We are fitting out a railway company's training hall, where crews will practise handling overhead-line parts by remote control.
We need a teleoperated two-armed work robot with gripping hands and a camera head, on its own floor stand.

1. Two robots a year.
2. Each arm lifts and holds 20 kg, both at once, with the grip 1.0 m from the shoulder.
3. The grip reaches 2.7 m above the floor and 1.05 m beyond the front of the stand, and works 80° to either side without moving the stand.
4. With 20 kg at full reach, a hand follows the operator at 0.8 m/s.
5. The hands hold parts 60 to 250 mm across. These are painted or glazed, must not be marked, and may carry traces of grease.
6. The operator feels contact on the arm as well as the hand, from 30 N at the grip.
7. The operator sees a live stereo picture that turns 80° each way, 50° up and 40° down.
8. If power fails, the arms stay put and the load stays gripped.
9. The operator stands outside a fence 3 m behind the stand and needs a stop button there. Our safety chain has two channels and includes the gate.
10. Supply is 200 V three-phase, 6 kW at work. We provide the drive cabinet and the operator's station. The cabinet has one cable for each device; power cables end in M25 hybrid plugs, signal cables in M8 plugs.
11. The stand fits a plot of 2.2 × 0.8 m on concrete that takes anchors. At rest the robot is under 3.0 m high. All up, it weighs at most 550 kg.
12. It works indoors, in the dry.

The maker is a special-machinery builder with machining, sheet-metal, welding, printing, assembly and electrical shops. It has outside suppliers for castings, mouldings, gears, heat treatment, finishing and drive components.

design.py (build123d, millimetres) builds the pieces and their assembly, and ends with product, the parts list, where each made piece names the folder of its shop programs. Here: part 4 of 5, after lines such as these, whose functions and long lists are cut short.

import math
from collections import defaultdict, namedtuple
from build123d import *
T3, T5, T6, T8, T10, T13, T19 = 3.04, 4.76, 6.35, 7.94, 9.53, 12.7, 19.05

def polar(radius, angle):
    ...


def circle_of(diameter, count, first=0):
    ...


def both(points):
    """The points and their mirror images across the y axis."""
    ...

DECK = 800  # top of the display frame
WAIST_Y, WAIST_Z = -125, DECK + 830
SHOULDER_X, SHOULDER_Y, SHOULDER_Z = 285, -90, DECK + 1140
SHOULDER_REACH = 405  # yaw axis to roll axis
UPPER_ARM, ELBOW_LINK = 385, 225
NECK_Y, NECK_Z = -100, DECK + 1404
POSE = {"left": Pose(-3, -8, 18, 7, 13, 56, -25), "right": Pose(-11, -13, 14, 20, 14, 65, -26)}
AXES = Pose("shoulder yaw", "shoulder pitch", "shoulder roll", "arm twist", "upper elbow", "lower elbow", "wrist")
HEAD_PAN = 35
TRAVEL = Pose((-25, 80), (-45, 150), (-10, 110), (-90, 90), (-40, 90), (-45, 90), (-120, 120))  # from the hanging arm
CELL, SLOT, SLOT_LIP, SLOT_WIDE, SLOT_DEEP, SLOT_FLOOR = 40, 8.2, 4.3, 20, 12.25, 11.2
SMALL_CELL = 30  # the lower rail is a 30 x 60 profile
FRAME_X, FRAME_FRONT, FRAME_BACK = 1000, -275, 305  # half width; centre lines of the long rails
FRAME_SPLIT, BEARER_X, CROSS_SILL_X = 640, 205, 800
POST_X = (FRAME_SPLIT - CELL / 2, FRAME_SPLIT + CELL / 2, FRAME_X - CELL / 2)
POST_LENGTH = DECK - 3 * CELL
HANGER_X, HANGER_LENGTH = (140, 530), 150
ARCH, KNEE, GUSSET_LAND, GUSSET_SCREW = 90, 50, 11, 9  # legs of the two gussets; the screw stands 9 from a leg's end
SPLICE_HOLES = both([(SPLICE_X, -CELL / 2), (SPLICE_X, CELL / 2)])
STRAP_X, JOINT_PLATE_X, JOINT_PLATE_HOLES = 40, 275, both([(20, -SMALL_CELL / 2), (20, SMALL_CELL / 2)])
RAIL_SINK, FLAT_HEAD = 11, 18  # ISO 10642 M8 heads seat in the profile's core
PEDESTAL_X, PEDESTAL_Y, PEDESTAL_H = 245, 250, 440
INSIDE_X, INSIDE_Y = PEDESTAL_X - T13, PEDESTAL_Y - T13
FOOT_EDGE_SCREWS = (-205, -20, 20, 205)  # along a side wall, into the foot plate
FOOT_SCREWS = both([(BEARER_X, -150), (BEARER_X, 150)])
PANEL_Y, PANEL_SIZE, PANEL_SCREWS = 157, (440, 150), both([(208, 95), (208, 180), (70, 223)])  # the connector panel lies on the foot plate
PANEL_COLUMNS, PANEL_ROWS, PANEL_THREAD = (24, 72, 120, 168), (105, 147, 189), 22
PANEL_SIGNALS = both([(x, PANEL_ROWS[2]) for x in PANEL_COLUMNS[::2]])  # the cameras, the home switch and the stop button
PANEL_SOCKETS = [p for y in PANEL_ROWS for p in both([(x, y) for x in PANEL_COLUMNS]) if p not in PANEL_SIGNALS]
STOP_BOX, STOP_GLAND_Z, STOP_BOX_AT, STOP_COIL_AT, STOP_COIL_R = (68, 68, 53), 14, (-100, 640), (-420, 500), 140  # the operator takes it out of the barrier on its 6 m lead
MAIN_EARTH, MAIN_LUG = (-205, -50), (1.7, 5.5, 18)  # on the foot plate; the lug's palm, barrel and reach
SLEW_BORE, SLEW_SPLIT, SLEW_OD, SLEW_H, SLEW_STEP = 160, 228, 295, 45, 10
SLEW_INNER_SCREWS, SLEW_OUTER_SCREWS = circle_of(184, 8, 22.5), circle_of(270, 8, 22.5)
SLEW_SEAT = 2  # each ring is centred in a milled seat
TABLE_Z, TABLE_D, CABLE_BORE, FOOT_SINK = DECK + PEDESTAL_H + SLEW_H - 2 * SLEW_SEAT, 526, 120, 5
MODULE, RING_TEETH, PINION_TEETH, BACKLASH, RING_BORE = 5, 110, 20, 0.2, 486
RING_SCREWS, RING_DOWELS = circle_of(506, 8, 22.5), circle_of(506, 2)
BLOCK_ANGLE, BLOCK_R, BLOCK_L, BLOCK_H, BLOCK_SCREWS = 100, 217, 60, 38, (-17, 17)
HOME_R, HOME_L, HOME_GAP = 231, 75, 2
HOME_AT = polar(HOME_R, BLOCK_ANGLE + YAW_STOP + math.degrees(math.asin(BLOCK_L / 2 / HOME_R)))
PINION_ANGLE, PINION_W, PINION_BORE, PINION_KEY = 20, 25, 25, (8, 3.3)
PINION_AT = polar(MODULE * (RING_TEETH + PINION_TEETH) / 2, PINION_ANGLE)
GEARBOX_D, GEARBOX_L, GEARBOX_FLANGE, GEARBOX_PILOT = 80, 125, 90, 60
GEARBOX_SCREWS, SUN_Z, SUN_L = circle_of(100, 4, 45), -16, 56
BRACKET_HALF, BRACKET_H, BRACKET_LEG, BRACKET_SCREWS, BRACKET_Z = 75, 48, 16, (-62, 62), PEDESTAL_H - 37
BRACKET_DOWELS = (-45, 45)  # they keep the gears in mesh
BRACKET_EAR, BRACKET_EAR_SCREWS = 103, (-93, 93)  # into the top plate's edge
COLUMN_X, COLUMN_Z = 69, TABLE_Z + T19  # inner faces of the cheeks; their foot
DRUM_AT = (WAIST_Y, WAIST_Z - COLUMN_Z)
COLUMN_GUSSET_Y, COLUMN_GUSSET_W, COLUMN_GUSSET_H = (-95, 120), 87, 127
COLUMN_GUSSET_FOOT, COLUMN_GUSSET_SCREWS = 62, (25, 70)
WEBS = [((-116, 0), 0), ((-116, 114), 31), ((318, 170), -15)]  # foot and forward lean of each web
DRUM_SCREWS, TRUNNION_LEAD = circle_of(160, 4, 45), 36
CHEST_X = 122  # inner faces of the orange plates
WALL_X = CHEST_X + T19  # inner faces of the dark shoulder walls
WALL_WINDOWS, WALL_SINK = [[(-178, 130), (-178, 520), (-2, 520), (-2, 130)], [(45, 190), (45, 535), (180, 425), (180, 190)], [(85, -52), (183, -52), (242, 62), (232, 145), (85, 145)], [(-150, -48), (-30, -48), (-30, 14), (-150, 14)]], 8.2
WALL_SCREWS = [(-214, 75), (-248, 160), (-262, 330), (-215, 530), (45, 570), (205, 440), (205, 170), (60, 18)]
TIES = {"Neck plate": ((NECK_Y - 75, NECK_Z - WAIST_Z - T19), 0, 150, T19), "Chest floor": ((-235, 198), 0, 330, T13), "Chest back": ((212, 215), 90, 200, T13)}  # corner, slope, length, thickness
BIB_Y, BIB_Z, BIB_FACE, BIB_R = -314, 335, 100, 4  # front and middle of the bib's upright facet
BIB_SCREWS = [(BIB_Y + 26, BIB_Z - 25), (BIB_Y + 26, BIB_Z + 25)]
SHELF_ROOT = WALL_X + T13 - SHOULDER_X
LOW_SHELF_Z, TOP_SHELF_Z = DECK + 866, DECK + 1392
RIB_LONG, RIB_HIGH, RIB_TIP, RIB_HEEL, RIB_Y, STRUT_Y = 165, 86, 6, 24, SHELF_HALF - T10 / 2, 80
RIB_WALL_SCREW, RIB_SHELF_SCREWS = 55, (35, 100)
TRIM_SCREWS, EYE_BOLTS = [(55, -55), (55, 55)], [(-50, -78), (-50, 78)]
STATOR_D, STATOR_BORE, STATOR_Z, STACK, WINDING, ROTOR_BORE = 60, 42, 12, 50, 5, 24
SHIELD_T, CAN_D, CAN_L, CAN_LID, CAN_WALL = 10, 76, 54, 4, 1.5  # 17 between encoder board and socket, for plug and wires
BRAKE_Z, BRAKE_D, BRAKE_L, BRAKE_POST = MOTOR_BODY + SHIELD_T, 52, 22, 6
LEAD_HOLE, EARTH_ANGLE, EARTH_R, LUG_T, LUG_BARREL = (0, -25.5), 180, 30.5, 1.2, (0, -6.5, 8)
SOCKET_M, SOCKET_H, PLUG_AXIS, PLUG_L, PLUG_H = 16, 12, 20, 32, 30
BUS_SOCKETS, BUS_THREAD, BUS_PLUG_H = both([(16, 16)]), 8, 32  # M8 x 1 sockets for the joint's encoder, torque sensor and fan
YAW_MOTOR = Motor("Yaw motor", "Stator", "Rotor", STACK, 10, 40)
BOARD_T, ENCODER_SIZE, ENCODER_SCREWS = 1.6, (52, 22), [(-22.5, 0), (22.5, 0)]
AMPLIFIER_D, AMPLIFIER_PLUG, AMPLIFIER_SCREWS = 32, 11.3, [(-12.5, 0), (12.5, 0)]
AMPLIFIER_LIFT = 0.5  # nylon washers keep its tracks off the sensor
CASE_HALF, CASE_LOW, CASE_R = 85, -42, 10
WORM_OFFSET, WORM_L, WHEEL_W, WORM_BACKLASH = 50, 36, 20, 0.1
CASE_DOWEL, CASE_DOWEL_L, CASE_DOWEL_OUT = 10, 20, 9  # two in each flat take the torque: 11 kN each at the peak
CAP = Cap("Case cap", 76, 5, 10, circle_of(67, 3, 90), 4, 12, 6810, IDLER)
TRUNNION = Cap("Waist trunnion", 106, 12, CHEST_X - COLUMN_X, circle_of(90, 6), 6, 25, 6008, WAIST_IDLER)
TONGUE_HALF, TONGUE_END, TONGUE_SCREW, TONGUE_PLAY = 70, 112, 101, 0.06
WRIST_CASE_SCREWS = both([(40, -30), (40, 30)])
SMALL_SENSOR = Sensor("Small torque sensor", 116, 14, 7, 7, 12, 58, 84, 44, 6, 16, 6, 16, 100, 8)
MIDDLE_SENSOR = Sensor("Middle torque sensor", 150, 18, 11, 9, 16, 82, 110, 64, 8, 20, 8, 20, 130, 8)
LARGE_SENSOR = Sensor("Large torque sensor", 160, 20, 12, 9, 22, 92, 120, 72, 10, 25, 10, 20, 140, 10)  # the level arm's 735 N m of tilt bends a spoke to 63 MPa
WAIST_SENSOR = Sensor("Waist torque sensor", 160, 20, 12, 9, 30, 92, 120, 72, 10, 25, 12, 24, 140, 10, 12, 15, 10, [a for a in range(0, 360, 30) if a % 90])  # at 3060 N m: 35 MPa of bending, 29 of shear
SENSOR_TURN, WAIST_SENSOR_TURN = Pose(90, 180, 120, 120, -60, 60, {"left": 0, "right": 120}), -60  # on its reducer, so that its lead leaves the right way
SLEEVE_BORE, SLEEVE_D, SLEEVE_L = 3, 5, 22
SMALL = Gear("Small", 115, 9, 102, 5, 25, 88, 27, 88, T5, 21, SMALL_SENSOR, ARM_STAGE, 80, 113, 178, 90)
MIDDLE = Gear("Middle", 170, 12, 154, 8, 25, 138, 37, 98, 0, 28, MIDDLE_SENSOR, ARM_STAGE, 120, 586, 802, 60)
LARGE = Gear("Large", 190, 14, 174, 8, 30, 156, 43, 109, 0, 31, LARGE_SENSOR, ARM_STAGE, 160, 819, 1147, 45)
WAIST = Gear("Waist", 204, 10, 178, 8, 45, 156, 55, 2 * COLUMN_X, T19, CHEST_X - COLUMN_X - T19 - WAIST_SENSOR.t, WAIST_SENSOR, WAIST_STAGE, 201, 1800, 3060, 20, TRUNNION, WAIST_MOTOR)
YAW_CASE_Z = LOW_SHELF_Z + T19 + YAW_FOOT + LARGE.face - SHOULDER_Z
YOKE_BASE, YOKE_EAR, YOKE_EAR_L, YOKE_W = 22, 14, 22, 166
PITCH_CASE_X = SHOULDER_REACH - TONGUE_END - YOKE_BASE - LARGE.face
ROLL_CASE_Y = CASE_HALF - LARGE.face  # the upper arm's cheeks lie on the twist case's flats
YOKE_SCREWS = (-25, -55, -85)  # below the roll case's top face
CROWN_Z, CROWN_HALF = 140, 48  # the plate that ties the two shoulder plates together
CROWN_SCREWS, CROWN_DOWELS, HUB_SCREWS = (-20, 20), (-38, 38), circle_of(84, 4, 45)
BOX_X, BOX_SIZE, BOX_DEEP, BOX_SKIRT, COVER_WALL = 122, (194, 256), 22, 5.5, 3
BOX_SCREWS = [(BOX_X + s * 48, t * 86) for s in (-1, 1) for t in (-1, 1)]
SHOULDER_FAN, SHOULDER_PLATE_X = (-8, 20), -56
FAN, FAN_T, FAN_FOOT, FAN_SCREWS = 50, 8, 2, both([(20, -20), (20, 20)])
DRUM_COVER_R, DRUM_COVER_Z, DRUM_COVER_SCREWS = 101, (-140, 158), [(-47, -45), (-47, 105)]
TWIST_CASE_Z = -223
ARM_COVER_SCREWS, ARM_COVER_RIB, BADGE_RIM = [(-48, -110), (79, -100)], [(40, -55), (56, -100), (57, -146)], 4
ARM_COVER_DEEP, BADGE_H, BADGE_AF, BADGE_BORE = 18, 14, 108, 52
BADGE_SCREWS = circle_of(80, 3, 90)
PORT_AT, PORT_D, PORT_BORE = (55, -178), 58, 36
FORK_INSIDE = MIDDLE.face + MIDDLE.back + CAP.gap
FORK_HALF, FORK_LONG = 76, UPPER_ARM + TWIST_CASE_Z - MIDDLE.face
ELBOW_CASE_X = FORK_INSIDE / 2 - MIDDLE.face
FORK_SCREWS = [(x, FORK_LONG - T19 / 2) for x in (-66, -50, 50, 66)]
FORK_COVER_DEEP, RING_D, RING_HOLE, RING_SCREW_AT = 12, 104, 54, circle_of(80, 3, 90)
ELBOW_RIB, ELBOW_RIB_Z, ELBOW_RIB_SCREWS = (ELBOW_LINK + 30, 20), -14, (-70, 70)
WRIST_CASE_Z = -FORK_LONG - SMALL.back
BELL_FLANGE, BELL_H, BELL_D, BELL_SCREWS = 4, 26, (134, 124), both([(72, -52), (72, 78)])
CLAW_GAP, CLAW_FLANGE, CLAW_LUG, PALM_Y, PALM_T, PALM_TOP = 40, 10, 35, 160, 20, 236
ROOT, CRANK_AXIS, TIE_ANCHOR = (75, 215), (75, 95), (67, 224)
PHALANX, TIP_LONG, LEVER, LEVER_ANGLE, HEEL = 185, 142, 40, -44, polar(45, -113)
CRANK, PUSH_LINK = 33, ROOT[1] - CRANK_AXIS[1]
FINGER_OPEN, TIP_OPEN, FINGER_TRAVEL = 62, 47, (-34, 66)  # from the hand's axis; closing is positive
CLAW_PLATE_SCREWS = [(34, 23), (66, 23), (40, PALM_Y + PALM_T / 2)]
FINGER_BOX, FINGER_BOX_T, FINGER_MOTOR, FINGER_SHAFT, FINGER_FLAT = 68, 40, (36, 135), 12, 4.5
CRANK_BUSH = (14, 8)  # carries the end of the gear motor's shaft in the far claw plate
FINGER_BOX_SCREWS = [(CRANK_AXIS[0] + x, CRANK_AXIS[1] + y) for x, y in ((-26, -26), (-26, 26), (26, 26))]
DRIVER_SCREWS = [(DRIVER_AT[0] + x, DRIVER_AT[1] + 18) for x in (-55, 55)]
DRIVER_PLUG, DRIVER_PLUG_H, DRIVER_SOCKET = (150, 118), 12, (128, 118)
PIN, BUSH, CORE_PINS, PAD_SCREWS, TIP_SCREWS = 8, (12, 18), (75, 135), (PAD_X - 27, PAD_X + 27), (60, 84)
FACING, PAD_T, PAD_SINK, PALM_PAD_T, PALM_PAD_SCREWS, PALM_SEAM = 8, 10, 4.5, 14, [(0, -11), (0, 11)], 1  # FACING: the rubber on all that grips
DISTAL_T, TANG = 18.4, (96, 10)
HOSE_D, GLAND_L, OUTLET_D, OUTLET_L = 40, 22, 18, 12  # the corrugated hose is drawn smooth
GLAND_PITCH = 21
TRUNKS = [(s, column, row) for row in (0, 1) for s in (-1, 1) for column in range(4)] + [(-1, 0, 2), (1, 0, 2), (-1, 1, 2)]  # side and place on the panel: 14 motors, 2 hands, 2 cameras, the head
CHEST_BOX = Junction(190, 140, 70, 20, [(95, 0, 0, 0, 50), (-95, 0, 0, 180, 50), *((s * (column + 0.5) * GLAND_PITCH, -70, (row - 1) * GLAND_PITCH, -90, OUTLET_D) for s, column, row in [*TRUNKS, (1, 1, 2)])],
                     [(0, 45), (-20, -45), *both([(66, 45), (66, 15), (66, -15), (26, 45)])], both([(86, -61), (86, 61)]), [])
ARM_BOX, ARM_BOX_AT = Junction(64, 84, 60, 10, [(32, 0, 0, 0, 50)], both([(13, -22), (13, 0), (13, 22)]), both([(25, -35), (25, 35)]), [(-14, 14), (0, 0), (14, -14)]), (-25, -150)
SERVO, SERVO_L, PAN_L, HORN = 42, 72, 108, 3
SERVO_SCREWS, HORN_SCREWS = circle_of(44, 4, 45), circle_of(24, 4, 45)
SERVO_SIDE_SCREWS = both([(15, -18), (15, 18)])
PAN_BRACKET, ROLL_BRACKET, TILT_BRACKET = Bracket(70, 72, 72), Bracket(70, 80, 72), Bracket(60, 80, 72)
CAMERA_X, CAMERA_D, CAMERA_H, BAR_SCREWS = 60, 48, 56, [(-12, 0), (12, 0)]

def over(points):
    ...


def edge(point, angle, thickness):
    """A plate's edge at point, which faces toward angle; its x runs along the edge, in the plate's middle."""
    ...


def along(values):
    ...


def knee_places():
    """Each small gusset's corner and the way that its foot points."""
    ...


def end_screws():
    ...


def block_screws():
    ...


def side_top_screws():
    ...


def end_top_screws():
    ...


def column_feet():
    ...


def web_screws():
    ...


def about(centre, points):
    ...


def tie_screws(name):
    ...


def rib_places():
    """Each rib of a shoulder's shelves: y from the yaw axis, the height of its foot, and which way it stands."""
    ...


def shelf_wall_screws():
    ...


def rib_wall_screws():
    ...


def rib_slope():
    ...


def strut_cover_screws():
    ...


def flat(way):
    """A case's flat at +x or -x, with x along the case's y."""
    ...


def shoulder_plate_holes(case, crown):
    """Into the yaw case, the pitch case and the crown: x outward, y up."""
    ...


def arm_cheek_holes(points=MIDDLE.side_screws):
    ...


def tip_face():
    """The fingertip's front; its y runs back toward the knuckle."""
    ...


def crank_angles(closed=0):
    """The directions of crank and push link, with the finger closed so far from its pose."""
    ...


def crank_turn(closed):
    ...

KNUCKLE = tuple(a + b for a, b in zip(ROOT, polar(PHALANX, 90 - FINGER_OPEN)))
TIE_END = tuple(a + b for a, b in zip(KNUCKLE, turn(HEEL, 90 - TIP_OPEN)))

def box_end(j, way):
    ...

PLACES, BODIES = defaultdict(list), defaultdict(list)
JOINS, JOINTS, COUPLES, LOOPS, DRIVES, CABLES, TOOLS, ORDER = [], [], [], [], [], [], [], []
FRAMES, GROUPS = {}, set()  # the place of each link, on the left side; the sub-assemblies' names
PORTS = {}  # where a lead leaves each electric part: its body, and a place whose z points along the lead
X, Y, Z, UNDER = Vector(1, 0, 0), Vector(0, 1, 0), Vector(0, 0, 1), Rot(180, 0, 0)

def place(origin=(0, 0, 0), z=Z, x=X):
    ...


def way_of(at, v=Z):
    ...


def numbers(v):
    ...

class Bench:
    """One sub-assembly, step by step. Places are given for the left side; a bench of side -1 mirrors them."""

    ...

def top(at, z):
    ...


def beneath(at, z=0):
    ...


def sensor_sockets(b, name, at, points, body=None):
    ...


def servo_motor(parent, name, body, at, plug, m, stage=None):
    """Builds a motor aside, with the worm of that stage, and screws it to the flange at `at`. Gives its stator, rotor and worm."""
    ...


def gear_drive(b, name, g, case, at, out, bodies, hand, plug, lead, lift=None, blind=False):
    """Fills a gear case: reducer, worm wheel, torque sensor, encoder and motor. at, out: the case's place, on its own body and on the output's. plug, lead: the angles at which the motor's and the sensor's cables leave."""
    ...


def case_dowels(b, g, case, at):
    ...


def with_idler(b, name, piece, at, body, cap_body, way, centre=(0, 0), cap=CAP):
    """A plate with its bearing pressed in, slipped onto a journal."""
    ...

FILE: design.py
def display_frame():
    b, middle = Bench("stand"), (FRAME_FRONT + FRAME_BACK) / 2
    across = lambda x, z: place((x, middle, z), Z, Y)
    upright = lambda x, y, z: place((x, y, z), X, Z)
    outward = lambda y, z, s: place((0, y + s * (CELL / 2 - RAIL_SINK), z), Y * s, X)
    rows, rail = ((FRAME_FRONT, -1), (FRAME_BACK, 1)), DECK - CELL
    bolts = lambda long, at, points: b.screws(8, long, at, points, sunk=RAIL_SINK, kind="Flat screw")

    def gusset(piece, leg, corner, first, second):
        at = place(corner, first.cross(second), first) * Pos(0, 0, -T19 / 2)
        b.put(piece, at, Vector(1, 1, 0).normalized(), 20)
        b.screws(6, 30, at * edge((leg - GUSSET_SCREW, GUSSET_LAND), 90, T19).location, [(0, 0)])
        b.screws(6, 30, at * edge((GUSSET_LAND, leg - GUSSET_SCREW), 0, T19).location, [(0, 0)])

    for y, s in rows:
        b.put("Sill", Pos(0, y, CELL / 2) * Rot(0, 0, 90 + 90 * s), -Y)
        if s < 0:
            b.step([b.copy("Cross sill", across(x, CELL / 2)) for x, _ in both(along([CROSS_SILL_X]))], Z, 50)
        bolts(45, outward(y, CELL / 2, s), both(along([CROSS_SILL_X])))
        for xs in (POST_X[::2], POST_X[1:2]):
            b.step([b.copy("Post", upright(x, y, CELL + POST_LENGTH / 2)) for x, _ in both(along(xs))], Z, 30)
        bolts(45, beneath(Pos(0, y, RAIL_SINK)), both(along(POST_X)))
    for y, s in rows:
        b.put("Centre rail", Pos(0, y, rail) * Rot(0, 0, 90 + 90 * s), Z, 90)
        b.step([b.copy("Wing rail", Pos(t * (FRAME_X + FRAME_SPLIT) / 2, y, rail) * Rot(0, 0, 90 + 90 * s)) for t in (-1, 1)], Z, 90)
        bolts(90, Pos(0, y, DECK - RAIL_SINK), both(along(POST_X)))
        for t in (-1, 1):
            splice = place((t * FRAME_SPLIT, y + s * CELL / 2, rail), Y * s, X)
            b.put("Splice plate", splice, Z, 10)
            b.screws(6, 25, top(splice, T5), SPLICE_HOLES)
            strap = Pos(t * FRAME_SPLIT, y, DECK)
            b.put("Splice strap", strap, Z, 10)
            b.screws(6, 25, top(strap, T3), both(along([STRAP_X])))
            gusset("Arch gusset", ARCH, (t * (FRAME_SPLIT + CELL), y, DECK - 2 * CELL), X * t, -Z)
            gusset("Arch gusset", ARCH, (t * (FRAME_X - CELL), y, DECK - 2 * CELL), X * -t, -Z)
    b.step([b.copy("Bearer", across(x, rail)) for x in (-BEARER_X, BEARER_X)] + [b.copy("Side rail", across(x, rail)) for x in (-POST_X[2], POST_X[2])], Z, 90)
    for y, s in rows:
        bolts(45, outward(y, rail, s), both([(BEARER_X, -CELL / 2), (BEARER_X, CELL / 2)]))
        for t in (-1, 1):
            gusset("Knee gusset", KNEE, (t * POST_X[2], y - s * CELL / 2, DECK - 2 * CELL), Y * -s, -Z)
    low = DECK - 2 * CELL - HANGER_LENGTH
    b.step([b.copy("Hanger", upright(x, FRAME_FRONT, low + HANGER_LENGTH / 2)) for x, _ in both(along(HANGER_X))], -Z, 30)
    bolts(90, Pos(0, FRAME_FRONT, DECK - RAIL_SINK), both(along(HANGER_X)))
    b.put("Lower rail", Pos(0, FRAME_FRONT, low - SMALL_CELL), -Z, 30)
    b.screws(8, 80, beneath(Pos(0, FRAME_FRONT, low - 2 * SMALL_CELL)), both(along(HANGER_X)))
    for t in (-1, 1):
        plate = place((t * JOINT_PLATE_X, FRAME_FRONT - SMALL_CELL / 2, low - SMALL_CELL), -Y)
        b.put("Joint plate", plate, Z, 10)
        b.screws(6, 20, top(plate, T3), JOINT_PLATE_HOLES)
    for x, way in knee_places():
        gusset("Knee gusset", KNEE, (x, FRAME_FRONT, low), X * way, Z)
    return b


def pedestal():
    b, foot, deck = Bench("stand"), Pos(0, 0, DECK + T19), Pos(0, 0, DECK + PEDESTAL_H)
    sides = [place((x, 0, DECK), X, Y) for x in (INSIDE_X, -PEDESTAL_X)]
    into_foot = [(y, T19 / 2) for y in FOOT_EDGE_SCREWS]
    b.put("Pedestal foot", top(foot, -T19))
    lug = foot * Pos(*MAIN_EARTH)
    b.put("Main earth lug", lug, Z, 15)
    b.screws(6, 10, top(lug, MAIN_LUG[0]), [(0, 0)])
    p = b.aside()
    p.put("Connector panel", foot)
    p.step([p.copy("Panel socket", beneath(foot * Pos(*at))) for at in PANEL_SOCKETS], -Z, 30)
    p.step([p.copy("Socket nut", foot * Pos(*at, T5)) for at in PANEL_SOCKETS], Z, 30)
    sensor_sockets(p, "panel", beneath(foot), over(PANEL_SIGNALS))
    b.take("connector panel", p, Z, 30)
    b.screws(6, 16, top(foot, T5), PANEL_SCREWS)
    b.put("Pedestal side", sides[0])
    b.screws(8, 30, top(sides[0], T13), into_foot)
    b.put("Pedestal side", sides[1], -Z)
    b.screws(8, 30, beneath(sides[1]), over(into_foot))
    for s in (-1, 1):
        end = place((0, s * INSIDE_Y, DECK), Y * s, X * -s)
        b.put("Pedestal end", end)
        b.screws(6, 20, top(end, T13 - 6.5), end_screws())

    d, home = b.aside(), Pos(*HOME_AT, TABLE_Z - T19 - HOME_GAP)
    plate = d.put("Pedestal top", top(deck, -T19))
    d.dowels(8, 20, deck * place((PEDESTAL_X + 10, PINION_AT[1], -T19 / 2), X, Y), along(BRACKET_DOWELS), plate)
    d.put("Yaw stop", deck * Rot(0, 0, BLOCK_ANGLE) * place((BLOCK_R, 0, 0), X, Y), Y, 20)
    d.screws(10, 35, beneath(deck, -T19), over(block_screws()))
    d.put("Home switch", home, Z, HOME_L)
    d.put("Switch nut", deck * Pos(*HOME_AT), Z, 30)
    d.put("Switch nut", beneath(deck * Pos(*HOME_AT), -T19), Z, 45)
    b.take("pedestal top", d, Z, 50)
    b.screws(6, 35, deck, side_top_screws())
    b.screws(6, 25, deck, end_top_screws())
    PORTS["home", "switch"], PORTS["main", "earth"] = ("stand", beneath(home, -HOME_L)), ("stand", lug * place((MAIN_LUG[2], 0, MAIN_LUG[1] / 2), X, Y))
    return b


def yaw_drive(main):
    """Motor, planetary gearbox and pinion, hung on the pedestal's side."""
    b, bracket = main.aside(), Pos(*PINION_AT, DECK + PEDESTAL_H - BRACKET_H)
    flange = top(bracket, BRACKET_H - T19)
    mesh = flange * Rot(0, 0, PINION_ANGLE + 180 + 180 / PINION_TEETH - (round(PINION_ANGLE * RING_TEETH / 360) * 360 / RING_TEETH - PINION_ANGLE) * RING_TEETH / PINION_TEETH)
    unit = [b.copy("Yaw gearbox", flange), b.copy("Yaw gearbox output", mesh, "yaw pinion"), b.copy("Yaw gearbox input", flange * Rot(0, 0, 180), "waist yaw rotor")]
    b.step(unit, Z, 0)
    stator, rotor, _ = servo_motor(b, "waist yaw", "stand", beneath(flange, -GEARBOX_L), 180, YAW_MOTOR)
    b.put("Yaw bracket", bracket, Z, 110)
    b.screws(6, 30, top(flange, T19), GEARBOX_SCREWS)
    seat = TABLE_Z - PINION_W + 2 - flange.position.Z
    pinion = b.put("Pinion", top(mesh, seat), Z, 40, "yaw pinion")
    b.put("Pinion circlip", top(mesh, seat + PINION_W), Z, 10, "yaw pinion")
    main.take("yaw drive", b, X, 60)
    for long, z, row in ((30, BRACKET_Z, BRACKET_SCREWS), (35, PEDESTAL_H - T19 / 2, BRACKET_EAR_SCREWS)):
        main.screws(8, long, place((PEDESTAL_X + BRACKET_LEG, PINION_AT[1], DECK + z), X, Y), along(row))
    main.hinge("yaw pinion", "stand", "yaw pinion", flange)
    COUPLES.append({"follows": "yaw pinion", "drive": "waist yaw", "ratio": -RING_TEETH / PINION_TEETH, "between": [pinion, "Ring gear-1"]})
    COUPLES.append({"follows": "waist yaw rotor", "drive": "yaw pinion", "ratio": -100, "between": [unit[2], unit[1]], "unit": True})
    DRIVES.append({"joint": "waist yaw", "by": [stator, rotor], "rated": 700, "peak": 1200, "speed": 30, "brake": True})


def waist():
    b, axis = Bench("column"), Pos(0, WAIST_Y, WAIST_Z)
    b.hinge("waist yaw", "stand", "column", Pos(0, 0, TABLE_Z), Z, (-90, 90))
    b.hinge("waist pitch", "column", "chest", axis, X, (-15, 40))
    drum = axis * place((COLUMN_X, 0, 0), X, -Y)
    cheeks = [place((x, 0, COLUMN_Z), X, Y) for x in (COLUMN_X, -COLUMN_X - T19)]
    case = b.put("Waist case", drum)
    gear_drive(b, "waist pitch", WAIST, case, drum, drum, ("column", "chest"), -1, -90, WAIST_SENSOR_TURN, ("Column drive cheek", cheeks[0]), blind=True)
    for (y, z), lean in WEBS:
        b.put("Column web", Pos(0, y, COLUMN_Z + z) * Rot(lean, 0, 0) * place((0, T13, 0), -Y), -X, 30)
    b.screws(6, 30, top(cheeks[0], T19), web_screws())
    b.put("Column idler cheek", cheeks[1], -Z, 70)
    b.screws(8, 35, beneath(cheeks[1]), over(about(DRUM_AT, DRUM_SCREWS)))
    b.screws(6, 30, beneath(cheeks[1]), over(web_screws()))
    for s in (-1, 1):
        for y in COLUMN_GUSSET_Y:
            b.put("Column gusset", place((s * (COLUMN_X + T19), y + s * T19 / 2, COLUMN_Z), Y * -s, X * s), X, 30)
        b.screws(6, 30, place((s * COLUMN_X, 0, COLUMN_Z), X * -s, Y), [(y, -s * z) for y in COLUMN_GUSSET_Y for z in COLUMN_GUSSET_SCREWS])
    table, slewing = Pos(0, 0, TABLE_Z), Pos(0, 0, TABLE_Z + SLEW_SEAT - SLEW_H)
    b.dowels(8, 35, beneath(table, -17), RING_DOWELS, b.put("Turntable", table, -Z))
    b.screws(8, 30, beneath(table, FOOT_SINK), over(column_feet()))
    b.put("Ring gear", top(table, -T19), -Z)
    b.screws(8, 35, beneath(table, -T19), RING_SCREWS)
    b.step([b.copy("Slewing outer ring", slewing), b.copy("Slewing inner ring", slewing, "stand")], -Z, 50)
    b.screws(10, 40, beneath(slewing, SLEW_STEP + 11), SLEW_OUTER_SCREWS)
    return b


def chest(b):
    side, other = place((CHEST_X, 0, WAIST_Z), X, Y), Bench("chest", -1, ORDER)
    ties = [p for name in TIES for p in tie_screws(name)]
    b.put("Chest drive plate", side, body="chest")
    b.screws(10, 25, top(side, T19 - 10.5), about((WAIST_Y, 0), circle_of(WAIST_SENSOR.rim_circle, WAIST_SENSOR.rim_count)), "chest")
    for name, ((y, z), slope, _, _) in TIES.items():
        b.put(name, Pos(0, y, WAIST_Z + z) * Rot(slope, 0, 0), -X, 30, "chest")
    b.put("Bib", place((0, BIB_Y, WAIST_Z + BIB_Z), -Y), Z, 50, "chest")
    for bench in (b, other):
        if bench is other:
            with_idler(other, "idler plate", "Chest idler plate", side, "chest", "column", X, (WAIST_Y, 0), TRUNNION)
        bench.screws(6, 25, top(side, T19 - 7), ties, "chest")
        bench.screws(3, 16, top(side, T19 - 7), BIB_SCREWS, "chest")
    (y, z), _, long, _ = TIES["Chest back"]
    box = FRAMES["chest box"] = place((0, y, WAIST_Z + z + long / 2), Y, -X)
    b.put("Chest junction box", box, Z, 20, "chest")
    b.screws(4, 35, top(box, CHEST_BOX.foot + 4), CHEST_BOX.screws, "chest", CHEST_BOX.deep)


def head(b):
    def servo(bench, name, piece, at, on, moves, limits, case=None):
        names = [bench.copy(piece, case or at, on), bench.copy(piece.replace("case", "horn"), at, moves)]
        bench.hinge(name, on, moves, at, Z, limits)
        DRIVES.append({"joint": name, "by": names, "rated": 5, "peak": 10, "speed": 180, "brake": False})
        return names

    fixed = Pos(0, NECK_Y, NECK_Z + PAN_L)
    pan = fixed * Rot(0, 0, HEAD_PAN)
    roll = pan * Pos(0, 0, HORN + T19 + PAN_BRACKET.rise)
    tilt = roll * Pos(0, 0, ROLL_BRACKET.rise + SERVO / 2)
    h, stand_off = b.aside("neck"), SERVO_L / 2 + T5
    h.step(servo(h, "head pan", "Pan servo case", pan, "chest", "neck", (-90 - HEAD_PAN, 90 - HEAD_PAN), fixed), Z, 0)
    h.put("Neck collar", top(pan, HORN))
    bracket = roll * place((0, stand_off, 0), Y)
    h.put("Pan bracket", bracket, -Y)
    h.screws(3, 30, top(pan, HORN + T19 + T5), HORN_SCREWS)
    h.step(servo(h, "head roll", "Head servo case", roll * place((0, -SERVO_L / 2, 0), -Y), "neck", "nape", (-25, 25)), way_of(pan, -Y), 30)
    h.screws(3, 12, bracket, SERVO_SCREWS)
    n, bracket = h.aside("nape"), roll * place((0, -stand_off - HORN, 0), -Y)
    n.put("Roll bracket", bracket)
    n.step(servo(n, "head tilt", "Head servo case", tilt * place((SERVO_L / 2, 0, 0), X, Y), "nape", "head", (-60, 45)), Z, 30)
    n.screws(3, 10, beneath(roll, ROLL_BRACKET.rise - T5), [(y, x) for x, y in SERVO_SIDE_SCREWS])
    h.take("nape", n, way_of(bracket), 40)
    h.put("Neck hub", bracket, Z, 10, "nape")
    h.screws(3, 16, top(bracket, T3), HORN_SCREWS, "nape")
    bracket, bar = tilt * place((stand_off + HORN, 0, 0), X, Y), top(tilt, TILT_BRACKET.rise)
    h.put("Tilt bracket", bracket, Z, 30, "head")
    h.screws(3, 12, bracket, HORN_SCREWS, "head")
    c = h.aside("head")
    c.put("Camera bar", bar)
    c.step([c.copy("Camera", bar * Pos(x, 0, T10)) for x in (-CAMERA_X, CAMERA_X)], Z, 20)
    c.screws(4, 16, beneath(bar), both([(CAMERA_X, -8), (CAMERA_X, 8)]))
    h.take("cameras", c, Z, 30)
    h.screws(4, 16, top(bar, T10), BAR_SCREWS, "head")
    FRAMES.update(neck=pan, nape=roll, head=bar)
    b.take("head", h, Z, 120)
    b.screws(3, 25, beneath(Pos(0, NECK_Y, NECK_Z - T19)), SERVO_SCREWS, "chest")


def finger(hand, name, at):
    """One finger between its two plates, with crank, push link, tie rod and gear motor; at: the finger's plane."""
    crank, link, first, tip, rod = (f"{name} {part}" for part in ("crank", "link", "root", "tip", "rod"))
    root, knuckle = at * Pos(*ROOT) * Rot(0, 0, 90 - FINGER_OPEN), at * Pos(*KNUCKLE) * Rot(0, 0, 90 - TIP_OPEN)
    (crank_angle, link_angle), ear = crank_angles(), polar(LEVER, LEVER_ANGLE)
    shaft = at * Pos(*CRANK_AXIS) * Rot(0, 0, crank_angle)
    push = shaft * Pos(CRANK, 0) * Rot(0, 0, link_angle - crank_angle)
    t, outer = way_of(at), CLAW_GAP / 2 + T6

    def bushed(piece, body, where, thickness, points):
        s = k.aside(body)
        held = s.put(piece, top(where, -thickness / 2))
        for p in points:
            s.put("Bush", where * Pos(*p, -BUSH[1] / 2), Z, 25, join=(held, "press"))
        k.take(body, s, t, 25)
        return held

    def pinned(where, point, body, held, long=35):
        pin = k.put(f"Pin 8x{long}", where * Pos(*point, -long / 2), Z, long + 10, body)
        JOINS.extend([pin, copy, "press"] for copy in held)

    k = hand.aside(first)
    bars = [k.put("Finger bar", top(root, -T19 / 2 - T10))]
    core = bushed("Finger core", first, root, T19, [(0, 0)])
    bushed("Push link", link, push, T13, along((0, PUSH_LINK)))
    bushed("Distal link", tip, knuckle, DISTAL_T, [(0, 0)])
    bars.append(k.put("Finger bar", top(root, T19 / 2), Z, 30))
    for point in (*along(CORE_PINS), ear, (PHALANX, 0)):
        pinned(root, point, first, bars + [core] * (point[0] in CORE_PINS))
    pinned(shaft, (CRANK, 0), crank, [k.put("Crank", top(shaft, z), way, 20, crank) for z, way in ((-T19 / 2 - T10, -Z), (T19 / 2, Z))])
    pad, wedge = root * place((0, 10, 0), Y), knuckle * place(z=X, x=-Z)
    backing = k.put("Finger pad", pad, Z, 20)
    k.screws(4, 16, top(pad, PAD_T - PAD_SINK), along(PAD_SCREWS))
    k.put("Pad facing", top(pad, PAD_T), Z, 15, join=(backing, "glue"))
    backing = k.put("Fingertip", wedge, Z, 70, tip)
    k.screws(4, 16, knuckle * place((0, TANG[1] + 6, 0), Y), along(TIP_SCREWS), tip)
    k.put("Tip facing", wedge * tip_face().location, Z, 15, tip, join=(backing, "glue"))
    plates = [k.put("Claw plate", top(at, z), way, 20, hand.body) for z, way in ((-outer, -Z), (CLAW_GAP / 2, Z))]
    pinned(root, (0, 0), hand.body, plates, 50)
    k.put("Crank bush", at * Pos(*CRANK_AXIS, -CLAW_GAP / 2 - CRANK_BUSH[1]), -Z, 15, hand.body, join=(plates[0], "press"))
    tie = at * Pos(*TIE_ANCHOR) * Rot(0, 0, math.degrees(math.atan2(TIE_END[1] - TIE_ANCHOR[1], TIE_END[0] - TIE_ANCHOR[0])))
    k.put("Tie rod", top(tie, outer + 0.1), Z, 15, rod)
    k.step([k.copy("Tie screw", at * Pos(*p, outer), body) for p, body in ((TIE_ANCHOR, hand.body), (TIE_END, tip))], t, 15)
    motor = [k.copy("Finger motor case", at * Pos(*CRANK_AXIS, outer), hand.body), k.copy("Finger motor shaft", top(shaft, outer), crank)]
    k.step(motor, t, 65)
    d, frame = k.aside(hand.body), top(at, outer + FINGER_BOX_T)
    d.put("Drive frame", frame)
    d.put("Finger driver", frame, -Z, 20)
    d.screws(4, 12, top(frame, T5), DRIVER_SCREWS)
    k.take(f"{name} driver", d, t, 35)
    k.screws(5, 50, top(frame, T5), FINGER_BOX_SCREWS, hand.body)
    hand.take(name, k, way_of(at, X), 70)

    k.hinge(name, hand.body, crank, shaft, Z, [crank_turn(closed) for closed in FINGER_TRAVEL])
    for body, on, where in ((link, crank, push), (first, hand.body, root), (tip, first, knuckle), (rod, hand.body, tie)):
        k.hinge(body, on, body, where)
    LOOPS.append({"between": [link, first], "at": numbers((root * Pos(*ear)).position), "axis": numbers(t)})
    LOOPS.append({"between": [rod, tip], "at": numbers((at * Pos(*TIE_END)).position), "axis": numbers(t)})
    DRIVES.append({"joint": name, "by": motor, "rated": 30, "peak": 45, "speed": 45, "brake": True})  # it has no brake: its worm locks itself
    PORTS[name, "driver"] = hand.body, frame


def claw(b, side, at):
    """Both claws are alike, and stand with one finger toward the arm's back. at: the wrist flange."""
    h = Bench(f"{side} hand", steps=ORDER)
    h.put("Hand base", at * Rot(0, 0, b.side * SENSOR_TURN.wrist[side]))
    h.screws(8, 20, top(at, CLAW_FLANGE), circle_of(SMALL_SENSOR.rim_circle, 6), sunk=CLAW_LUG - CLAW_FLANGE)
    for k in range(3):
        plane = at * Rot(0, 0, 120 * k) * place(z=-Y)
        finger(h, f"{side} finger {k + 1}", plane)
        if k == 0:
            h.put("Palm", top(at, PALM_Y), Z, 90)
        h.screws(5, 16, top(plane, CLAW_GAP / 2 + T6), CLAW_PLATE_SCREWS, then=Vector(60, 0, 104))
        h.screws(5, 16, beneath(plane, -CLAW_GAP / 2 - T6), over(CLAW_PLATE_SCREWS), then=Vector(60, 0, 104))
    pad = h.put("Palm pad", top(at, PALM_TOP), Z, 30)
    h.screws(4, 20, top(at, PALM_TOP + PALM_PAD_T - PAD_SINK), PALM_PAD_SCREWS)
    for k in range(3):
        h.put("Palm facing", top(at, PALM_TOP + PALM_PAD_T) * Rot(0, 0, 120 * k), Z, 15, join=(pad, "glue"))
    sensor_sockets(h, h.body, PORTS[f"{side} finger 3", "driver"][1], [DRIVER_SOCKET])
    TOOLS.append({"on": pad, "at": numbers(top(at, PALM_TOP + 110).position), "payload_kg": 20})
    FRAMES[h.body] = at

def shoulder(main, side, at, turned):
    """The yaw and pitch drives between their plates, in the shelves that the chest carries."""
    body, Side = f"{side} shoulder", side.capitalize()
    s = main.aside(body)
    front, back = (at * place((0, y, 0), -Y) for y in (-CASE_HALF, CASE_HALF + T10))
    fixed = Pos(SHOULDER_X, SHOULDER_Y, SHOULDER_Z)
    s.put("Shoulder front plate", front, flip=T10)
    yaw_case, pitch_case = place((0, 0, YAW_CASE_Z), -Z, Y), place((PITCH_CASE_X, 0, 0), X, Y)
    for name, case, out, driven, plug, lead in ((f"{body} yaw", at * yaw_case, fixed * yaw_case, "chest", 90, SENSOR_TURN.yaw), (f"{body} pitch", at * pitch_case, turned * pitch_case, f"{side} block", 180, SENSOR_TURN.pitch)):
        u = s.aside()
        housing = u.put("Large case", case)
        gear_drive(u, name, LARGE, housing, case, out, (body, driven), 1, plug, lead)
        case_dowels(u, LARGE, housing, case)
        s.take(f"{name} drive", u, way_of(at, Y), 30)
    c, crown = s.aside(), top(at, CROWN_Z)
    plate = c.put("Shoulder crown", crown)
    for way in (-1, 1):
        c.dowels(8, 20, top(crown * edge((0, way * CASE_HALF), way * 90, T19).location, CASE_DOWEL_OUT), along(CROWN_DOWELS), plate)
    c.put("Yaw hub", top(crown, T19))
    c.screws(8, 35, beneath(crown), HUB_SCREWS)
    s.take(f"{body} crown", c, way_of(at, Y), 30)
    holes = shoulder_plate_holes(LARGE.side_screws, CROWN_SCREWS)
    s.screws(8, 20, top(front, T10), holes)
    s.put("Shoulder back plate", back, -Z, 170, flip=T10)
    s.screws(8, 20, beneath(back), over(holes))
    fan = front * Pos(*SHOULDER_FAN, T10)
    s.put("Fan", fan, Z, 15)
    s.screws(3, 12, top(fan, FAN_FOOT + FAN_T - 4), FAN_SCREWS)
    s.put("Drum cover", top(at, DRUM_COVER_Z[0]), -X, 60, flip="y")
    s.screws(4, 12, top(front, T10 + COVER_WALL), DRUM_COVER_SCREWS)
    s.screws(4, 12, beneath(back, -COVER_WALL), over(DRUM_COVER_SCREWS))
    s.put(f"{Side} shoulder cover", front * Pos(BOX_X, 0, T10), Z, 200)
    s.screws(4, 25, top(front, T10 + BOX_DEEP - 6), BOX_SCREWS)

    def ribs(bench, z):
        for y, foot, way in rib_places():
            if 0 <= foot - z < 2 * T19:
                bench.put("Shelf strut" if abs(y) == STRUT_Y else "Shelf rib", place((SHOULDER_X + SHELF_ROOT, SHOULDER_Y + y + way * T10 / 2, foot), Y * -way), Y, 20, flip=T10)

    rib_holes = lambda y: [(SHELF_ROOT + x, t * y) for x in RIB_SHELF_SCREWS for t in (-1, 1)]
    low, high, wall = Pos(SHOULDER_X, SHOULDER_Y, LOW_SHELF_Z), Pos(SHOULDER_X, SHOULDER_Y, TOP_SHELF_Z), place((WALL_X, 0, WAIST_Z), X, Y)
    s.put("Yaw foot", top(low, T19), -Z, 20, "chest")
    lower = s.aside("chest")
    plate = lower.put("Lower shelf", low, flip="y")
    lower.dowels(LARGE_SENSOR.dowel, LARGE_SENSOR.dowel_l, top(low, T19 + LARGE_SENSOR.dowel_l / 2), LARGE_SENSOR.rim_dowels(), plate)
    ribs(lower, LOW_SHELF_Z)
    lower.screws(5, 30, beneath(low), rib_holes(RIB_Y))
    lower.screws(5, 30, top(low, T19), rib_holes(STRUT_Y))
    s.take(f"{side} lower shelf", lower, -Z, 100)
    s.screws(10, 80, beneath(low), circle_of(LARGE_SENSOR.rim_circle, 6), "chest")
    slope = low * place((SHELF_ROOT, -T10 / 2, 0), Y) * rib_slope().location
    s.put("Strut cover", slope, Z, 15, "chest", "y")
    s.screws(4, 12, top(slope, T3), strut_cover_screws(), "chest")
    upper = s.aside("chest")
    plate = upper.put("Upper shelf", high, flip="y")
    _, outer = upper.bearing(CAP.number, high, body, "chest", -Z, 15)
    JOINS.append([outer, plate, "press"])
    ribs(upper, TOP_SHELF_Z)
    upper.put("Shelf trim", top(high, T19), Z, 15, flip="y")
    upper.screws(5, 35, top(high, T19 + T6), rib_holes(RIB_Y))
    upper.screws(4, 12, top(high, T19 + T6), TRIM_SCREWS)
    upper.step([upper.copy("Eye bolt", high * Pos(*p, T19 + T6)) for p in EYE_BOLTS], Z, 25)
    s.take(f"{side} upper shelf", upper, Z, 100)
    s.put(f"{Side} shoulder wall", wall, -Z, 30, "chest")
    s.screws(8, 20, beneath(wall, WALL_SINK), over(shelf_wall_screws()), "chest")
    s.screws(5, 16, beneath(wall, WALL_SINK), over(rib_wall_screws()), "chest")
    main.take(body, s, X, 60)
    main.screws(8, 30, top(wall, T13), WALL_SCREWS, "chest")
    PORTS[body, "fan"] = body, fan


def arm(side):
    p, b, Side = POSE[side], Bench("chest", 1 if side == "left" else -1, ORDER), side.capitalize()
    links = [f"{side} {name}" for name in ("shoulder", "block", "upper arm", "upper fork", "elbow", "forearm", "hand")]
    names = [f"{side} {name}" for name in AXES]
    offsets = [(SHOULDER_X, SHOULDER_Y, SHOULDER_Z), (SHOULDER_REACH, 0, 0), (0, 0, 0), (0, 0, 0), (0, 0, -UPPER_ARM), (0, 0, -ELBOW_LINK), (0, 0, 0)]
    at, f = Pos(), []
    for name, on, moves, offset, axis, angle, (low, high) in zip(names, ["chest", *links], links, offsets, (-Z, -X, -Y, Z, -X, -X, Z), p, TRAVEL):
        at = at * Pos(offset) * Rot(*(axis * angle))
        b.hinge(name, on, moves, at, axis, (low - angle, high - angle))
        f.append(at)
    FRAMES.update(zip(links, f))
    _, block, upper, fork, elbow, forearm, hand = links

    shoulder(b, side, f[0], f[1] * Pos(-SHOULDER_REACH, 0, 0))

    yoke = f[1] * place((-TONGUE_END - YOKE_BASE, 0, 0), X, Y)
    b.put("Shoulder yoke", yoke, Z, 20, block, "y")
    b.screws(10, 25, top(yoke, YOKE_BASE - 11), circle_of(LARGE_SENSOR.rim_circle, 6), block)
    u, case = b.aside(block), place((0, ROLL_CASE_Y, 0), Y, -Z)
    gear_drive(u, names[2], LARGE, u.put("Roll case", f[1] * case), f[1] * case, f[2] * case, (block, upper), -1, 180, SENSOR_TURN.roll)
    b.take(block, u, way_of(yoke), 40)
    for s in (-1, 1):
        b.screws(8, 30, f[1] * place((-TONGUE_SCREW, 0, s * (TONGUE_HALF + YOKE_EAR)), Z * s, Y), along(ROLL_CASE_Y + z for z in YOKE_SCREWS), block)

    front, back = (f[2] * place((0, y, 0), -Y) for y in (-CASE_HALF, CASE_HALF + T13))
    b.put("Arm drive cheek", back, -Z, 20, upper, T13)
    b.screws(10, 30, beneath(back), circle_of(LARGE_SENSOR.rim_circle, 6, 30), upper)
    u, case = b.aside(upper), place((0, 0, TWIST_CASE_Z), -Z, Y)
    housing = u.put("Middle case", f[2] * case)
    gear_drive(u, names[3], MIDDLE, housing, f[2] * case, f[3] * case, (upper, fork), 1, 180, SENSOR_TURN.twist)
    case_dowels(u, MIDDLE, housing, f[2] * case)
    bridge = f[3] * top(case, MIDDLE.face)
    u.put("Upper fork bridge", bridge, Z, 20, fork)
    u.screws(8, 25, top(bridge, T19 - 8.5), circle_of(MIDDLE_SENSOR.rim_circle, 6), fork)
    b.take(upper, u, way_of(front), 360)
    b.screws(8, 25, beneath(back), over(arm_cheek_holes()), upper)
    box = back * Pos(*ARM_BOX_AT) * Rot(0, 180, 0)
    b.put("Arm junction box", box, Z, 20, upper, "y")
    b.screws(4, 25, top(box, ARM_BOX.foot + 4), ARM_BOX.screws, upper, ARM_BOX.deep)
    sensor_sockets(b, f"{side} arm box", box * box_end(ARM_BOX, 1).location, ARM_BOX.sockets, upper)
    with_idler(b, f"{upper} cheek", f"{Side} arm idler cheek", front, upper, block, way_of(front))
    b.screws(8, 25, top(front, T13), arm_cheek_holes(), upper)
    face = top(front, T13 + ARM_COVER_DEEP)
    cover = b.put(f"{Side} arm cover", top(front, T13), Z, 200, upper)
    b.screws(4, 25, top(face, -4.5), ARM_COVER_SCREWS, upper)
    b.put("Shoulder ring", top(face, BADGE_H), Z, 10, upper)
    b.screws(4, 45, top(face, BADGE_H + T3), BADGE_SCREWS, upper)
    b.put("Port ring", face * Pos(*PORT_AT), Z, 10, upper, join=(cover, "glue"))

    e, link = b.aside(elbow), f[4] * place((ELBOW_CASE_X, 0, -ELBOW_LINK / 2), X, -Y)
    case = e.put("Elbow link", link, flip="y")
    forks = ((names[4], fork, f[4], f[3] * Pos(0, 0, -UPPER_ARM), 1), (names[5], forearm, f[4] * Pos(0, 0, -ELBOW_LINK), f[5], -1))
    cheek = lambda axis, up, s: axis * place((s * FORK_INSIDE / 2, 0, 0), X * s, Y * (s * up))
    for name, body, inside, axis, up in forks:
        local = place((ELBOW_CASE_X, 0, 0), X, Y * -up)
        gear_drive(e, name, MIDDLE, case, inside * local, axis * local, (elbow, body), -up, 180 * (up < 0), SENSOR_TURN[names.index(name)], blind=True)
        e.put("Fork drive cheek", cheek(axis, up, 1), Z, 20, body)
        e.screws(8, 25, top(cheek(axis, up, 1), T13), circle_of(MIDDLE_SENSOR.rim_circle, 6), body)
        with_idler(e, f"{body} cheek", "Fork idler cheek", cheek(axis, up, -1), body, elbow, way_of(axis, -X))
        fan = link * flat(1).location * Pos(up * (WORM_OFFSET - ELBOW_LINK / 2), MIDDLE.worm)
        e.put("Fan", fan, Z, 15)
        e.screws(3, 12, top(fan, FAN_FOOT + FAN_T - 4), FAN_SCREWS)
    rib = link * flat(1).location * Pos(0, ELBOW_RIB_Z)
    e.put("Elbow rib", rib, Z, 15)
    e.screws(4, 12, top(rib, T8 - 4.2), along(ELBOW_RIB_SCREWS))
    b.take(elbow, e, way_of(f[3], -Z), 40)

    u, case = b.aside(forearm), place((0, 0, WRIST_CASE_Z), -Z, Y)
    wrist = u.put("Wrist case", f[5] * case)
    gear_drive(u, names[6], SMALL, wrist, f[5] * case, f[6] * case, (forearm, hand), 1, 180, SENSOR_TURN.wrist[side], ("Wrist plate", f[5] * case))
    u.put("Wrist cover", f[5] * top(case, SMALL.lift), Z, 50)
    u.screws(4, 8, f[5] * top(case, SMALL.lift + BELL_FLANGE), BELL_SCREWS)
    u.put("Port ring", f[5] * case * flat(-1).location * Pos(WORM_OFFSET, -SMALL.worm), Z, 10, join=(wrist, "glue"))
    bridge = f[5] * place((0, 0, -FORK_LONG), Z, Y)
    u.put("Forearm bridge", bridge, Z, 25)
    u.screws(8, 25, top(bridge, T19 - 8.5), WRIST_CASE_SCREWS)
    b.take(forearm, u, way_of(f[5], -Z), 40)
    for _, body, _, axis, up in forks:
        for s in (-1, 1):
            face = top(cheek(axis, up, s), T13)
            b.screws(8, 25, face, FORK_SCREWS, body)
            b.put("Fork cover", face, Z, 100, body)
            b.put("Elbow ring", top(face, FORK_COVER_DEEP), Z, 10, body)
            b.screws(4, 25, top(face, FORK_COVER_DEEP + T3), RING_SCREW_AT, body)

    claw(b, side, b.sided(f[6] * top(case, SMALL.face), "y"))


def robot():
    """Puts it all together, from the floor up."""
    b = Bench("stand", steps=ORDER)
    b.take("display frame", display_frame(), Z, 0)
    b.take("pedestal", pedestal(), Z, 50)
    b.screws(8, 45, Pos(0, 0, DECK + T19), FOOT_SCREWS, sunk=PEDESTAL_H)
    yaw_drive(b)
    b.take("column", waist(), Z, 60)
    deck, over_panel = beneath(Pos(0, 0, DECK + PEDESTAL_H - T19)), [p for p in SLEW_INNER_SCREWS if p[1] > PANEL_Y - PANEL_SIZE[1] / 2]
    b.screws(10, 35, deck, over(over_panel), then=Y * 2 * over_panel[0][1])
    b.screws(10, 35, deck, over(p for p in SLEW_INNER_SCREWS if p not in over_panel))
    chest(b)
    head(b)
    for side in POSE:
        arm(side)
    station = Pos(*STOP_BOX_AT)
    b.step([b.copy("Stop box", station), b.copy("Stop button", top(station, STOP_BOX[2]))], Z, 50)
    PORTS["stop", "button"] = "stand", station * place((-STOP_BOX[0] / 2 - GLAND_L, 0, STOP_GLAND_Z), -X, Y)


# ======== Cables: each is laid along a line of corners, and rounds them as widely as it can

MOTOR_CABLE, BUS_CABLE, LEAD, SENSOR_LEAD = 9, 6, 4, SLEEVE_BORE
TWIST_SLACK, WRIST_SLACK = 100, {"left": 80, "right": 130}  # how much further back the wrist's and the hand's cables loop, for the whole travel
BLACK_SHEATH, RED_SHEATH, GREY_SHEATH, EARTH_SHEATH = "black rubber", "#7a1f24 plastic", "#c9c9c4 plastic", "green plastic"


class Loom:
    """Corners are given for the left side, in the frame of the link that holds them."""

    def __init__(self, side=""):
        self.side, self.sign = side, -1 if side == "right" else 1

    def on(self, link, *points, frame=None):
        body = link if link in BODIES else f"{self.side} {link}"
        sign = 1 if body.endswith("hand") and frame is None else self.sign  # a claw's own frame is mirrored already
        places = [((frame or FRAMES.get(body, Pos())) * Pos(*p)).position for p in points]
        return [(body, Vector(sign * p.X, p.Y, p.Z)) for p in places]

    def port(self, name, kind, run):
        """The first corners of a cable that leaves a port and runs straight for so long; a sensor's and an encoder's begin inside."""
        body, frame, *inside = PORTS[f"{self.side} {name}".strip(), kind]
        return self.on(body, *((0, 0, z) for z in (*inside, 0, run)), frame=frame)

    def plug(self, name, number, run):
        """The same for a lead with a plug, which goes into that sensor socket."""
        body, frame = PORTS[f"{self.side} {name}".strip(), number]
        Bench(body, self.sign, ORDER).put("Sensor plug", frame, Z, 12)
        return self.on(body, (0, 0, BUS_PLUG_H), (0, 0, BUS_PLUG_H + run), frame=frame)

    def outlet(self, body, x, z, run):
        """The same at a gland in the lid of a junction box."""
        j, y = (CHEST_BOX, TIES["Chest back"][0][0]) if body == "chest" else (ARM_BOX, CASE_HALF + T13)
        y += j.foot + j.deep + OUTLET_L
        return self.on(body, (x, y, z), (x, y + run, z))


def cable(d, start, corners, end, finish=BLACK_SHEATH):
    """start and end both begin at their terminals."""
    bodies, line = zip(*start, *corners, *end[::-1])
    legs = [b - a for a, b in zip(line, line[1:])]
    bends = [0, *(math.tan(math.radians(a.get_angle(b)) / 2) for a, b in zip(legs, legs[1:])), 0]
    radii = [leg.length / max(a + b, 1e-6) for leg, a, b in zip(legs, bends, bends[1:])]
    stops = [(bodies[0], line[0], legs[0].normalized())]
    for k in range(1, len(legs)):
        before, after, r = legs[k - 1].normalized(), legs[k].normalized(), min(radii[k - 1:k + 1])
        stops.append((bodies[k], line[k] - before * (r * bends[k]), before))
        if bends[k] > (0.5 if d == HOSE_D else 1.05):
            stops.append((bodies[k], line[k] + (after - before).normalized() * (r * math.hypot(1, bends[k]) - r), (before + after).normalized()))
        stops.append((bodies[k], line[k] + after * (r * bends[k]), after))
    stops.append((bodies[-1], line[-1], legs[-1].normalized()))
    apart = [a for a, b in zip(stops[1:], stops[2:]) if (a[1] - b[1]).length > d and (a[1] - line[0]).length > d / 4]
    CABLES.append({"d": d, "finish": finish, "through": [[body, numbers(at), numbers(way)] for body, at, way in (stops[0], *apart, stops[-1])]})


def drive_leads(w, name):
    """In a motor, from windings, brake, earth screw, encoder and sensor sockets to its socket; on a torque sensor, from the gauges to the amplifier."""
    key = f"{w.side} {name}".strip()
    body, at = PORTS[key, "inside"]
    inside, z = lambda *points: w.on(body, *points, frame=at), BRAKE_Z + CAN_L - CAN_LID - 2.2
    cable(LEAD, inside((*LEAD_HOLE, STATOR_Z + STACK + WINDING), (*LEAD_HOLE, z - 34)), inside((*LEAD_HOLE, z)), inside((0, -SOCKET_M / 2, z)))
    cable(2, inside((0, 16, BRAKE_Z + BRAKE_L), (0, 16, z)), [], inside((0, SOCKET_M / 2, z)), RED_SHEATH)
    cable(2, w.port(name, "earth", z - BRAKE_Z - LUG_BARREL[2]), [], inside((-w.sign * SOCKET_M / 2, 0, z)), EARTH_SHEATH)
    cable(2, inside((0, 4, BRAKE_Z + BRAKE_L + BRAKE_POST + BOARD_T)), [], inside((0, 4, z - 1)))
    for x, y in BUS_SOCKETS:
        angle = math.degrees(math.atan2(y, x))
        cable(2, inside((*polar(math.hypot(x, y) - 4, angle), z)), [], inside((*polar(SOCKET_M / 2, angle), z)))
    if (key, "gauge") in PORTS:
        body, hub, spoke = PORTS[key, "gauge"]
        for s in (-1, 1):
            along_spoke = w.on(body, (s * spoke, 0, 0.9), (s * (AMPLIFIER_D / 2 + 2), 0, AMPLIFIER_LIFT + 2.4), frame=hub)
            cable(1, along_spoke, [], w.on(body, (s * 3.2, AMPLIFIER_PLUG, 3.4), (s * 10.5, AMPLIFIER_PLUG, 3.4), frame=top(hub, AMPLIFIER_LIFT)), RED_SHEATH)


def base_cables(w):
    """Each cable has a socket and a gland of its own. Those that pass the turntable hang in a loop below the pedestal, so that the waist can turn and lean."""
    box, z_box = FRAMES["chest box"], FRAMES["chest box"].position.Z

    def socket(s, column, row, rise):
        at = s * PANEL_COLUMNS[column], PANEL_ROWS[row]
        return w.on("stand", (*at, DECK + T19 + (BUS_THREAD if at in PANEL_SIGNALS else PANEL_THREAD)), (*at, DECK + rise))

    for s, column, row in TRUNKS:
        x, lane, n, low = s * PANEL_COLUMNS[column], s * (7 + 11 * column), 13 * (row - 1), DECK - 200 + 12 * column
        loop = w.on("stand", (x, 22 - n, DECK + 110 + 2 * n), (0.8 * x, 22 - n, low + n), (0.7 * x, n - 160, low + n), (0.6 * x, n - 130, DECK + 150), (lane, n, TABLE_Z - 150))
        rise = w.on("column", (lane, n, COLUMN_Z + 75 - n), (lane, 285 + n, COLUMN_Z + 150 - n), (lane, 255 + n, COLUMN_Z + 370))
        gland = w.on("chest", *((-s * (column + 0.5) * GLAND_PITCH, -CHEST_BOX.high / 2 - GLAND_L - run, CHEST_BOX.foot + CHEST_BOX.deep / 2 + (row - 1) * GLAND_PITCH) for run in (0, 60)), frame=box)
        video = (x, PANEL_ROWS[row]) in PANEL_SIGNALS
        cable(LEAD if video else MOTOR_CABLE, socket(s, column, row, 110 + 2 * n), loop + rise, gland, GREY_SHEATH if video else (BLACK_SHEATH, RED_SHEATH)[(column + row) % 2])
    loop = w.on("stand", (0, 0, DECK + 200), (0, 0, DECK - 200), (0, -190, DECK - 200), (0, -160, DECK + 160), (0, -32, TABLE_Z - 135))
    cable(MOTOR_CABLE, socket(1, 1, 2, 200), loop + w.on("column", (0, -32, COLUMN_Z + 130)), w.port("waist pitch", "motor", 80))
    cable(MOTOR_CABLE, w.port("waist yaw", "motor", 60), w.on("stand", (PANEL_COLUMNS[3], PANEL_ROWS[2], DECK + 190)), socket(1, 3, 2, 70))
    cable(LEAD, w.port("home", "switch", 120), [], socket(-1, 2, 2, 230), GREY_SHEATH)
    cable(LEAD, w.port("main", "earth", 25), w.on("stand", (-190, -20, DECK + 180)), socket(-1, 3, 2, 180), EARTH_SHEATH)
    coil = w.on("stand", *((*about(STOP_COIL_AT, [polar(STOP_COIL_R * math.sqrt(2), 135 + 90 * k)])[0], 4 + 2 * k) for k in range(18)))
    cable(BUS_CABLE, w.port("stop", "button", 40), w.on("stand", (STOP_COIL_AT[0] + STOP_COIL_R, STOP_BOX_AT[1], 4)) + coil + w.on("stand", (160, STOP_COIL_AT[1] - STOP_COIL_R, 60), (160, 0, 300), (160, 0, DECK), (120, 0, DECK + 170)), socket(1, 2, 2, 170))
    cable(LEAD, w.port("waist pitch", "encoder", TRUNNION_LEAD - TRUNNION.t), w.on("column", (-105, WAIST_Y + 14, WAIST_Z), (-105, 60, WAIST_Z), (-105, 195, WAIST_Z - 25)), w.plug("waist pitch", 0, 50))
    cable(SENSOR_LEAD, w.port("waist pitch", "sensor", 120), w.on("chest", (100, 330, z_box - 150)), w.outlet("chest", 20, z_box - 45, 50))
    for name in ("waist yaw", "waist pitch"):
        drive_leads(w, name)


def head_cables(w):
    z_box, half, pan = FRAMES["chest box"].position.Z + 45, SERVO / 2, NECK_Z + PAN_L - 45
    cable(BUS_CABLE, w.outlet("chest", 0, z_box, 35), w.on("chest", (-10, 260, NECK_Z)), w.on("chest", (0, NECK_Y + half, pan - 30), (0, NECK_Y + 150, pan - 30)))
    roll = HORN + T19 + PAN_BRACKET.rise
    cable(BUS_CABLE, w.on("chest", (0, NECK_Y + half, pan), (0, NECK_Y + 130, pan)), w.on("neck", (135, 40, 40)), w.on("neck", (half, 0, roll), (100, 0, roll)))
    tilt = ROLL_BRACKET.rise + half
    cable(BUS_CABLE, w.on("neck", (-half, 0, roll), (-85, 0, roll)), [], w.on("nape", (-SERVO_L / 2, 0, tilt), (-85, 0, tilt)))
    for s in (-1, 1):
        lead = w.on("head", (s * CAMERA_X, 14, T10 + 8), (s * CAMERA_X, 70, T10 + 8))
        way = w.on("head", (40 + 8 * s, 70, -70)) + w.on("neck", (150 + 8 * s, 70, 130)) + w.on("chest", (70 + 8 * s, 60, NECK_Z + 60), (30 + 8 * s, 350, NECK_Z + 70))
        cable(LEAD, lead, way, w.outlet("chest", 26 * s, z_box, 60), GREY_SHEATH)
